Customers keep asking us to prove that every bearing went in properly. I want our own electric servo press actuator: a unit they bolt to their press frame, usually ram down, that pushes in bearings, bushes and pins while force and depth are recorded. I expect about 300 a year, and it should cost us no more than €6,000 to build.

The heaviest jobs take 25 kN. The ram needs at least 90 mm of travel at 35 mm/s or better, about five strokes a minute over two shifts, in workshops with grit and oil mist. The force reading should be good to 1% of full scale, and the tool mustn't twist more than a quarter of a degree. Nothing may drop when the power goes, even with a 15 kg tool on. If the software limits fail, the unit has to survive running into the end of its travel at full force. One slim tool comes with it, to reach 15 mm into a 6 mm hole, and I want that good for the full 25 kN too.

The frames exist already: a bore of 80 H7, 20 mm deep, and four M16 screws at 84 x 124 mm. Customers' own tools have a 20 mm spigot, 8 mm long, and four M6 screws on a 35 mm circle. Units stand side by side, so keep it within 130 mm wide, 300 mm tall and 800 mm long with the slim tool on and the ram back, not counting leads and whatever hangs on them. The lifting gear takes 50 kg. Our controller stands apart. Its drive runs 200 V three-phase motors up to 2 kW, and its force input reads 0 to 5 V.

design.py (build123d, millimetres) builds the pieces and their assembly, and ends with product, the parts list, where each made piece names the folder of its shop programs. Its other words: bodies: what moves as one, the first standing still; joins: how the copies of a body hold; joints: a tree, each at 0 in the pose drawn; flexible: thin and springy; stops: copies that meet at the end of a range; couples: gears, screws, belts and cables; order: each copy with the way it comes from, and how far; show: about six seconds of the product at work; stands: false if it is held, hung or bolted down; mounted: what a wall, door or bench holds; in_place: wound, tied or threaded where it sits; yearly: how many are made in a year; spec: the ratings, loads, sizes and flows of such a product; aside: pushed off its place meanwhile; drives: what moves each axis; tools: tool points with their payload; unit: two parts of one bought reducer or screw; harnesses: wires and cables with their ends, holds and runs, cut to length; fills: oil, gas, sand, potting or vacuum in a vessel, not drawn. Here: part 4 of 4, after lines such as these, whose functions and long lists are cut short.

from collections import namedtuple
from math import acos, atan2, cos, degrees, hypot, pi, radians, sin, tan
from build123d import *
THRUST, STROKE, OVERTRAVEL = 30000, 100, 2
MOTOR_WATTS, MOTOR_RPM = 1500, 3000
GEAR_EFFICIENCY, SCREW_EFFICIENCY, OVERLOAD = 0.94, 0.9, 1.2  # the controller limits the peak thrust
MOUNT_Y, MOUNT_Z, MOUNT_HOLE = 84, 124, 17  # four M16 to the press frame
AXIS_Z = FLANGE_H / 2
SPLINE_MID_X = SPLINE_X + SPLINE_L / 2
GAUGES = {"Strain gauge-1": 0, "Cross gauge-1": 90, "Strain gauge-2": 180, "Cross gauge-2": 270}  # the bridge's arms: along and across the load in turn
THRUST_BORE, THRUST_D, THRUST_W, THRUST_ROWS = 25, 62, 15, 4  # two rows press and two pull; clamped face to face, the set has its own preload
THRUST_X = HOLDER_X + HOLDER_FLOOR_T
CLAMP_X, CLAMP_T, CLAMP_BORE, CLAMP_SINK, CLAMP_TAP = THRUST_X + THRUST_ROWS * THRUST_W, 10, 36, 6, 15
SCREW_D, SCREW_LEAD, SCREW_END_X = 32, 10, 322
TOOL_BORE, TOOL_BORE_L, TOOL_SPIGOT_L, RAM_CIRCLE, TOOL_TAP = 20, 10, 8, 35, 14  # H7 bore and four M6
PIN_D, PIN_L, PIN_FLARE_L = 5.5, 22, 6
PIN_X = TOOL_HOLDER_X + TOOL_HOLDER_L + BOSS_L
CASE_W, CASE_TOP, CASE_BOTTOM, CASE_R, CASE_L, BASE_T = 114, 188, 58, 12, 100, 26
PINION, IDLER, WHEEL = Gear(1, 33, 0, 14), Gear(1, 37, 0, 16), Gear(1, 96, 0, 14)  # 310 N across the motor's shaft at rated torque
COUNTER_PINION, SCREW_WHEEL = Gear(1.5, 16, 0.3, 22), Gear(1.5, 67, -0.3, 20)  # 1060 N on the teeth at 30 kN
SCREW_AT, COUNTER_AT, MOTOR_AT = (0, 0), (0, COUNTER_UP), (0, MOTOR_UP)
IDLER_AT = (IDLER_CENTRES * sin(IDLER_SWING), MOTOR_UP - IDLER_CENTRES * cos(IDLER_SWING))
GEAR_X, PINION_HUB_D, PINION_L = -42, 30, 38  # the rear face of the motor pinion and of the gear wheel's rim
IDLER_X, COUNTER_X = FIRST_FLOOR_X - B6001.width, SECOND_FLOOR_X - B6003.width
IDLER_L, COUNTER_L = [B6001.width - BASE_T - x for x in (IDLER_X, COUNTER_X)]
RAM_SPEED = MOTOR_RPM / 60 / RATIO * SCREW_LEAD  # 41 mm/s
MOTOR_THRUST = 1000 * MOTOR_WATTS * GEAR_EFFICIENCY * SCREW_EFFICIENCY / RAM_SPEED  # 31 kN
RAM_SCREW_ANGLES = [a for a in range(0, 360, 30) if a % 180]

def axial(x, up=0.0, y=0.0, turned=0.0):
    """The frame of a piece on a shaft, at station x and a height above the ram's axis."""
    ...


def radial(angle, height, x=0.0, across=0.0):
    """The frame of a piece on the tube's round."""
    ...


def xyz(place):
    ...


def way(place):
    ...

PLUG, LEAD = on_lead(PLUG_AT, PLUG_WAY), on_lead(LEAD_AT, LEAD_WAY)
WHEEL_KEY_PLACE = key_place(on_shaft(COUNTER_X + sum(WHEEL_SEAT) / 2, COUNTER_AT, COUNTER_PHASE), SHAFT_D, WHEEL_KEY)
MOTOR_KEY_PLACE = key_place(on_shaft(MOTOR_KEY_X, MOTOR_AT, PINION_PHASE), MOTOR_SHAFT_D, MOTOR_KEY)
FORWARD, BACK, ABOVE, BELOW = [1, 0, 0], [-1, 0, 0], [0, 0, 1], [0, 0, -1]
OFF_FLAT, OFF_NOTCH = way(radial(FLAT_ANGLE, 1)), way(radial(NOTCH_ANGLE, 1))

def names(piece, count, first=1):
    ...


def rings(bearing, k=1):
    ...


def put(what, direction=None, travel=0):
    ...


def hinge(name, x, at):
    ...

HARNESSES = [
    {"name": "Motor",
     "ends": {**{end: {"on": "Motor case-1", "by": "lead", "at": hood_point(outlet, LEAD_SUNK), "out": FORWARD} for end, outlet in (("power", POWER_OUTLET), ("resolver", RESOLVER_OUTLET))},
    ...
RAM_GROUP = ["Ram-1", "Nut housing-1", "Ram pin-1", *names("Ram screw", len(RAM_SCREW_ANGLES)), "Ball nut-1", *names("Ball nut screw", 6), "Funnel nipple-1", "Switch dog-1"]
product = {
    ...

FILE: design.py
    "joints": [
        {"name": "ram", "type": "slide", "on": "frame", "moves": "ram", "at": xyz(axial(SPLINE_MID_X)), "axis": FORWARD, "range": [-OVERTRAVEL, STROKE + OVERTRAVEL]},
        hinge("screw", (THRUST_X + CLAMP_X) / 2, SCREW_AT), hinge("countershaft", GEAR_X, COUNTER_AT), hinge("idler", IDLER_X + IDLER_L / 2, IDLER_AT), hinge("rotor", 0, MOTOR_AT),
    ],
    "stops": [{"joint": "ram", "at": -OVERTRAVEL, "between": ["Ball nut-1", "Rear stop ring-1"]},
              {"joint": "ram", "at": STROKE + OVERTRAVEL, "between": ["Nut housing-1", "Front stop ring-1"]}],
    "couples": [
        {"follows": "screw", "drive": "ram", "ratio": -360 / SCREW_LEAD, "between": ["Ball screw-1", "Ball nut-1"], "unit": True},
        {"follows": "countershaft", "drive": "screw", "ratio": -SCREW_WHEEL.teeth / COUNTER_PINION.teeth, "between": ["Countershaft-1", "Screw wheel-1"]},
        {"follows": "idler", "drive": "countershaft", "ratio": -WHEEL.teeth / IDLER.teeth, "between": ["Idler gear-1", "Gear wheel-1"]},
        {"follows": "rotor", "drive": "idler", "ratio": -IDLER.teeth / PINION.teeth, "between": ["Motor pinion-1", "Idler gear-1"]},
    ],

    # The motor's brake closes by its springs when the power is off. It holds 1.3 N m; ram and tooling, hung downward, put 0.03 N m on it.
    "drives": [{"joint": "ram", "by": ["Motor case-1", "Motor shaft-1"], "rated": THRUST, "peak": OVERLOAD * THRUST, "speed": round(RAM_SPEED, 1), "brake": True}],
    "fills": [{"in": "Load cell-1", "of": "silicone gel", "litres": 0.03}, {"in": "Outlet cap-1", "of": "silicone gel", "litres": 0.001},
              {"in": "Case cover-1", "of": "grease", "litres": 0.15}],
    "tools": [{"on": "Tool holder-1", "at": xyz(axial(PIN_X)), "payload_kg": 15}],  # the heaviest upper tool
    "order": [
        {"group": "outlet", "steps": [
            put("Outlet post-1"), put("Wire bush-1", OFF_NOTCH, 20), put("Cable sleeve-1", FORWARD, 10), put("Notch gasket-1", [-v for v in OFF_NOTCH], 10)]},
        {"group": "cell", "steps": [  # it is sealed before the post goes over its wires, and calibrated with its holder on
            put("Load cell-1"), put("Bearing holder-1", FORWARD, 10), put(names("Holder screw", 6), FORWARD, 70), *[put(copy, way(radial(a, 1)), 25) for copy, a in GAUGES.items()],
            {**put("Cell potting-1"), "in_place": "poured"}, put("@outlet", OFF_NOTCH, 20), put(names("Post screw", 2), OFF_NOTCH, 25),
            put("Terminal strip-1", OFF_NOTCH, 10), put("Outlet cap-1", OFF_NOTCH, 15), put(names("Outlet screw", 2), OFF_NOTCH, 20)]},
        {"group": "base", "steps": [put("Case base-1"), put("Shaft seal-1", BACK, 12), put("Drain washer-1", BELOW, 10), put("Drain plug-1", BELOW, 20)]},
        {"group": "ram", "steps": [
            put("Ram-1"), put("Ram pin-1", BACK, 15), put("Nut housing-1", BACK, 30), put(names("Ram screw", len(RAM_SCREW_ANGLES)), BACK, 105), put("Switch dog-1", OFF_FLAT, 15)]},
        {"group": "clamp", "steps": [put("Clamp ring-1"), put("Rear stop ring-1", FORWARD, 10)]},
        {"group": "tube", "steps": [put("Body tube-1"), put("Front stop ring-1", BACK, 350), put("Grease nipple-1", ABOVE, 20)]},
        {"group": "guide", "steps": [put(["Spline nut-1", "Wiper-1", "Wiper clip-1"]), put("Snap ring-1", FORWARD, 40), put("Spline key-1", BELOW, 15)]},
        {"group": "countershaft", "steps": [  # wheels and radial bearings go onto their seats warm
            put("Countershaft-1"), put("Wheel key-1", way(WHEEL_KEY_PLACE), 15), put("Gear wheel-1", FORWARD, 35),
            put(rings("Front bearing"), FORWARD, 15), put(rings("Rear bearing"), BACK, 15)]},
        {"group": "second stage", "steps": [  # meshed from the side and slid in as a pair: the screw wheel's rim runs between the gear wheel and the rear bearing
            put("@countershaft"), put("Screw wheel-1", BELOW, 45)]},
        {"group": "idler", "steps": [put("Idler gear-1"), put(rings("Idler bearing"), BACK, 15), put(rings("Idler bearing", 2), FORWARD, 15)]},
        {"group": "motor", "steps": [
            put(["Motor case-1", "Motor shaft-1"]), put("Pinion key-1", way(MOTOR_KEY_PLACE), 15), put("Motor pinion-1", BACK, 45), put("End washer-2", BACK, 10), put("End screw-2", BACK, 20)]},
        *[{"group": f"{end} switch", "steps": [put(f"Limit switch-{k + 1}"), put(f"Switch plate-{k + 1}", OFF_FLAT, 10), put(names("Switch screw", 2, 2 * k + 1), OFF_FLAT, 15)]}
          for k, end in enumerate(("home", "end"))],
        {"group": "switch cover", "steps": [put("Switch cover-1"), put(["End saddle-1", "Lead saddle-1"], [-v for v in OFF_FLAT], 20)]},
        {"group": "amplifier", "steps": [
            put("Amplifier chassis-1"), put("Amplifier socket-1", BELOW, 10), put(names("Socket washer", 4), BELOW, 10), put(names("Socket screw", 4), BELOW, 15),
            put("Amplifier board-1", [0, 1, 0], 25), put(names("Board screw", 2), [0, 1, 0], 25),
            put("Amplifier box-1", ABOVE, 50), put(names("Box screw", 2), ABOVE, 10), put("Cable gland-1", ABOVE, 10), put(names("Blanking plug", 2), [0, 1, 0], 5)]},
        put(["Ball screw-1", "Ball nut-1"]), put("Funnel nipple-1", OFF_FLAT, 15), put("@ram", FORWARD, 200), put(names("Ball nut screw", 6), BACK, 35),
        put("@clamp", BACK, 215), *[put(rings("Thrust bearing", k + 1), BACK, 190) for k in range(THRUST_ROWS)],
        put("Bearing spacer-1", BACK, 130), put("Locknut-1", BACK, 125), put("@cell", BACK, 190),
        {**put(names("Clamp screw", 6), FORWARD, 40), "aside": {copy: [STROKE, 0, 0] for copy in RAM_GROUP}},  # with the ram run out along its screw
        put("@base", BACK, 95), put(names("Cell screw", 6), BACK, 40),  # the seal's lip goes on greased, over a sleeve that covers the key seat
        put("@tube", FORWARD, 510), put(names("Base screw", 8), BACK, 45),
        put("@guide", FORWARD, 170), put("Front flange-1", FORWARD, 80), put(names("Flange screw", 12), FORWARD, 40),
        put(names("Case dowel", 2), BACK, 15), put("Screw key-1", ABOVE, 12), put("@second stage", BACK, 75),
        put("End washer-1", BACK, 10), put("End screw-1", BACK, 20), put(rings("Tail bearing"), BACK, 30), put("@idler", BACK, 40),
        put("Case cover-1", BACK, 75), put(names("Cover screw", 4), BACK, 90), put("Grease nipple-2", ABOVE, 25), put("Grease nipple-3", BACK, 25), put("Breather valve-1", BACK, 25),
        put("@motor", FORWARD, 50), put(names("Motor screw", 4), FORWARD, 20),
        put("@home switch", OFF_FLAT, 20), put("@end switch", OFF_FLAT, 20), put(names("Plate screw", 4), OFF_FLAT, 15),
        put("@switch cover", OFF_FLAT, 20), put(names("Strip screw", 2), OFF_FLAT, 25),
        put("@amplifier", [0, -1, 0], 40),
        put(["Motor plug-1", "Motor plug insert-1"], way(PLUG), 40),
        put(["Inline connector-1", "Connector shell-1"], [0, -1, 0], 60), put("Dust cap-1", way(LEAD), 10), put(["Inline connector-2", "Connector shell-2"], [0, -1, 0], 40),
        *[{"put": [f"{where} tie-1"], "in_place": "tied"} for where in ("Motor", "Tube", "Slack")],
        put("Tool adapter-1", FORWARD, 15), put(names("Adapter screw", 4), FORWARD, 45), put("Backing plug-1", FORWARD, 15),
        put("Tool holder-1", FORWARD, 25), put(names("Tool washer", 4), FORWARD, 20), put(names("Tool screw", 4), FORWARD, 50),
        put("Press pin-1", FORWARD, 35), put("Pin set screw-1", BELOW, 20),
    ],
    "harnesses": HARNESSES,
    "show": [{"move": {"ram": 0.85 * STROKE}, "seconds": 2.2}, {"move": {"ram": STROKE}, "seconds": 1.3}, {"move": {"ram": 0}, "seconds": 2.5}],
    "stands": False,
    "mounted": ["Front flange-1"],
    "spec": {
        "size": [CASE_L + PIN_X + PIN_L, None, AXIS_Z + CASE_TOP],
        "grams": 45000,
        "volts": 200, "watts": MOTOR_WATTS,
        "work": [{"drive": "ram", "by": "motor", "out": "ram", "travel": STROKE, "newtons": THRUST, "rated": round(MOTOR_THRUST, -2)}],
        "loads": [{"on": "Press pin-1", "newtons": THRUST, "way": BACK, "at": xyz(axial(PIN_X + PIN_L))}],
        "mates": [["Front flange-1", f"holes {MOUNT_Y} x {MOUNT_Z}"], ["Ram-1", f"PCD {RAM_CIRCLE}"], ["Nut housing-1", "nut housing 32"],
                  ["Screw wheel-1", "keyed hub 20"], ["Motor pinion-1", "keyed hub 19"], ["Case cover-1", "housing seat 6007"], ["Case base-1", "housing seat 6001"]],
    },
}
